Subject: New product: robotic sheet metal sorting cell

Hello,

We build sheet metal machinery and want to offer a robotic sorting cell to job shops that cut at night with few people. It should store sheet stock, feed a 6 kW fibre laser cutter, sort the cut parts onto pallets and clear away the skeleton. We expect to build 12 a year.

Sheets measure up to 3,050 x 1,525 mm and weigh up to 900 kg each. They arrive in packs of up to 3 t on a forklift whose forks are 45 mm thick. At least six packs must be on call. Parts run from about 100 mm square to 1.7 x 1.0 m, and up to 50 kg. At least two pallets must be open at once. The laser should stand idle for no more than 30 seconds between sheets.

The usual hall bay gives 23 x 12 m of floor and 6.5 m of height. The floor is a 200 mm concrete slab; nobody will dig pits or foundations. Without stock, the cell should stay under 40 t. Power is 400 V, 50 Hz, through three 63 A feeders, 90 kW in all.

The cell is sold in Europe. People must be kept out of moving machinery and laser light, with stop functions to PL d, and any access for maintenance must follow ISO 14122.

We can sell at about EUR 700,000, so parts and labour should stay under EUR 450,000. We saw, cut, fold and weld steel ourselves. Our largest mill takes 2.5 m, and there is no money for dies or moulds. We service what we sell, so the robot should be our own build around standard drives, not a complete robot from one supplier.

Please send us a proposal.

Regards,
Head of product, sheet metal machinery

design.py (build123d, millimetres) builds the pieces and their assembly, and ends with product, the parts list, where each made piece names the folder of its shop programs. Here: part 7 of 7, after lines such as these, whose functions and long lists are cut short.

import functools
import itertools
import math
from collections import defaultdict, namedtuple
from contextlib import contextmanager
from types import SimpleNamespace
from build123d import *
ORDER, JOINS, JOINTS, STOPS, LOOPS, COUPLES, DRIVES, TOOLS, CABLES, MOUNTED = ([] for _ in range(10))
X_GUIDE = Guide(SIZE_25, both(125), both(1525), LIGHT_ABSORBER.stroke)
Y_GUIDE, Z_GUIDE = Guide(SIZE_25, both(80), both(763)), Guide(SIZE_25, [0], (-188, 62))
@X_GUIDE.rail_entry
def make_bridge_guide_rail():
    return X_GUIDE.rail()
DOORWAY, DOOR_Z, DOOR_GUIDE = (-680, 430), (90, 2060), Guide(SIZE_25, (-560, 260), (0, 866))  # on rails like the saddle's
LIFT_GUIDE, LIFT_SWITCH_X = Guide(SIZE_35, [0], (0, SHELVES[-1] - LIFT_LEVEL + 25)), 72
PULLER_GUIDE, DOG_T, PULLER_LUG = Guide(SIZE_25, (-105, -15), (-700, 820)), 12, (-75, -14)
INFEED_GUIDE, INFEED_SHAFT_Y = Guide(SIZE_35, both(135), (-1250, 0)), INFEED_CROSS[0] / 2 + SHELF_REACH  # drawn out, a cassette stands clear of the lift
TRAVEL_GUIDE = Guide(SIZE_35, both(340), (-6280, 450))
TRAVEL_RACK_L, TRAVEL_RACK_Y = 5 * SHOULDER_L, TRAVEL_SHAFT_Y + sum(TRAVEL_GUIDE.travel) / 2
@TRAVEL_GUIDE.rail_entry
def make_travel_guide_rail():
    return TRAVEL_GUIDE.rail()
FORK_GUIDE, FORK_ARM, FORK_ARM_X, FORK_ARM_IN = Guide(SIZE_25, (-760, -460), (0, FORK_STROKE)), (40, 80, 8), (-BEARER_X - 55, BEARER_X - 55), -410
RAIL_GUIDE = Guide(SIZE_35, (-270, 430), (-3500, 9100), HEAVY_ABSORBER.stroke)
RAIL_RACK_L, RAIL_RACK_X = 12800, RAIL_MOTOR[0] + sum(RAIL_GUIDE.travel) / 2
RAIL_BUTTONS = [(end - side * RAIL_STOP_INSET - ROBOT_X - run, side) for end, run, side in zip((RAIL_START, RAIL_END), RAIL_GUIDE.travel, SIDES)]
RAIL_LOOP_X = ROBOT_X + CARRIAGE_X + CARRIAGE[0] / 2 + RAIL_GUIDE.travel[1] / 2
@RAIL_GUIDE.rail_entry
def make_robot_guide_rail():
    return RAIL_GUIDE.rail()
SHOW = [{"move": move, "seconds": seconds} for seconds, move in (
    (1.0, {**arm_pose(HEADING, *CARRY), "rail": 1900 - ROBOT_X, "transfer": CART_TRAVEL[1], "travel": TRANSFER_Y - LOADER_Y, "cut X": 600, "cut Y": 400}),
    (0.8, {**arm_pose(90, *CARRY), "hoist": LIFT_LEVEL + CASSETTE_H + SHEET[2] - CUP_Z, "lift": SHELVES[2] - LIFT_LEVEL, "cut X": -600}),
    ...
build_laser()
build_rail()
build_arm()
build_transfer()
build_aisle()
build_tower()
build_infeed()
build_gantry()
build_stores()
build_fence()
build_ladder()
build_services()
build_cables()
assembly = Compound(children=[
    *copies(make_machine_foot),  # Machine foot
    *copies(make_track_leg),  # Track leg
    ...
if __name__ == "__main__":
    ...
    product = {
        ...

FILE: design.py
        # Mains 3 x 400 V, 50 Hz with earth comes in three feeders of 63 A, each to a main switch; every branch has its own breaker.
        # - Drive cabinet 1, 59 A: inverters for lift and hoist (7.5 kW each), puller, in-feed and transfer (1.5 kW each) and the forks (0.75 kW each);
        #   a servo drive for travel (3 kW); contactors for the two vacuum pumps; the safety cabinet.
        # - Drive cabinet 2, 62 A: compressor (15 kW), dust collector (5.5 kW), and through the transformer the robot controller,
        #   whose servo drives for the rail and J1 to J6 are rated at three times the motors' current.
        # - Stabiliser, 54 A: chiller; laser source with servo drives for cut X (two motors), Y and Z, the shuttle's inverter,
        #   230 V 1 A for the roof fans, and 24 V for console, lamp, shutter valve and gas valves.
        # - 24 V 40 A from the safety cabinet: PLC, desk, brake relays, latch, peeler and vacuum valves, the home and station switches
        #   of lift, puller, in-feed, cart, tables and forks, the hoist's limit switch, thickness and vacuum sensors, door lock, light curtain and scanners.
        # Each motor has one hybrid lead from its drive, with cores for power, earth, brake and encoder; each latch and the shutter
        # has one with air, valve and reed switch cores. On the arm, J3 to J6 and the gripper share the dress pack up to the junction box.
        # Each sensor has its own lead to a PLC input, and each machine frame an earth stud with its own lead.
        # Stop buttons (desk, laser console), door lock, light curtain and scanners go in two channels to the safety PLC, which brakes
        # every drive to rest (stop category 1), then opens its safe torque off and drops its brake. The laser's door stays locked until
        # the beam is off and cut X, Y, Z, tables and shutter are so stopped; the beam also needs the shutter's lower reed switch.
        # Within 2600 of the light curtain the loader moves only while the front fork's switch reads shut, and that fork's torque is off:
        # its comb stays 680 inside the curtain. Over the bin only the back fork opens, and the skeleton tips off the front tines.
        # The hoist's limit switch goes to the safety PLC too: while it is made, raising opens the safe torque off and drops the brake.
        # The puller moves toward the cart only while the cart's tower switch is made; each station switch resets the cart's count.
        # Air at 1.4 MPa comes from the receiver to the drive cabinets, whose service units reduce it to 0.6 for robot, laser, latches and loader.
        # Gas, water and light go from the laser source to the head; fumes leave by the duct to the dust collector.
        "cables": CABLES,
        # Pairs of dowels: the carriage is drilled and reamed through its own arm base; the reamer goes through cheek and forearm, screwed together
        "tolerances": {"together": [["Robot carriage", "Arm base"], ["Forearm", "Drive cheek"], ["Forearm", "Support cheek"]]},
        "order": ORDER,
        "show": SHOW,
        "stands": False,
        "mounted": MOUNTED,  # feet are shimmed level and anchored; cabinets, air plant, pallets and forklift only stand on the floor
        "spec": {"grams": 32_000_000, "volts": 400, "watts": 90_000},
    }
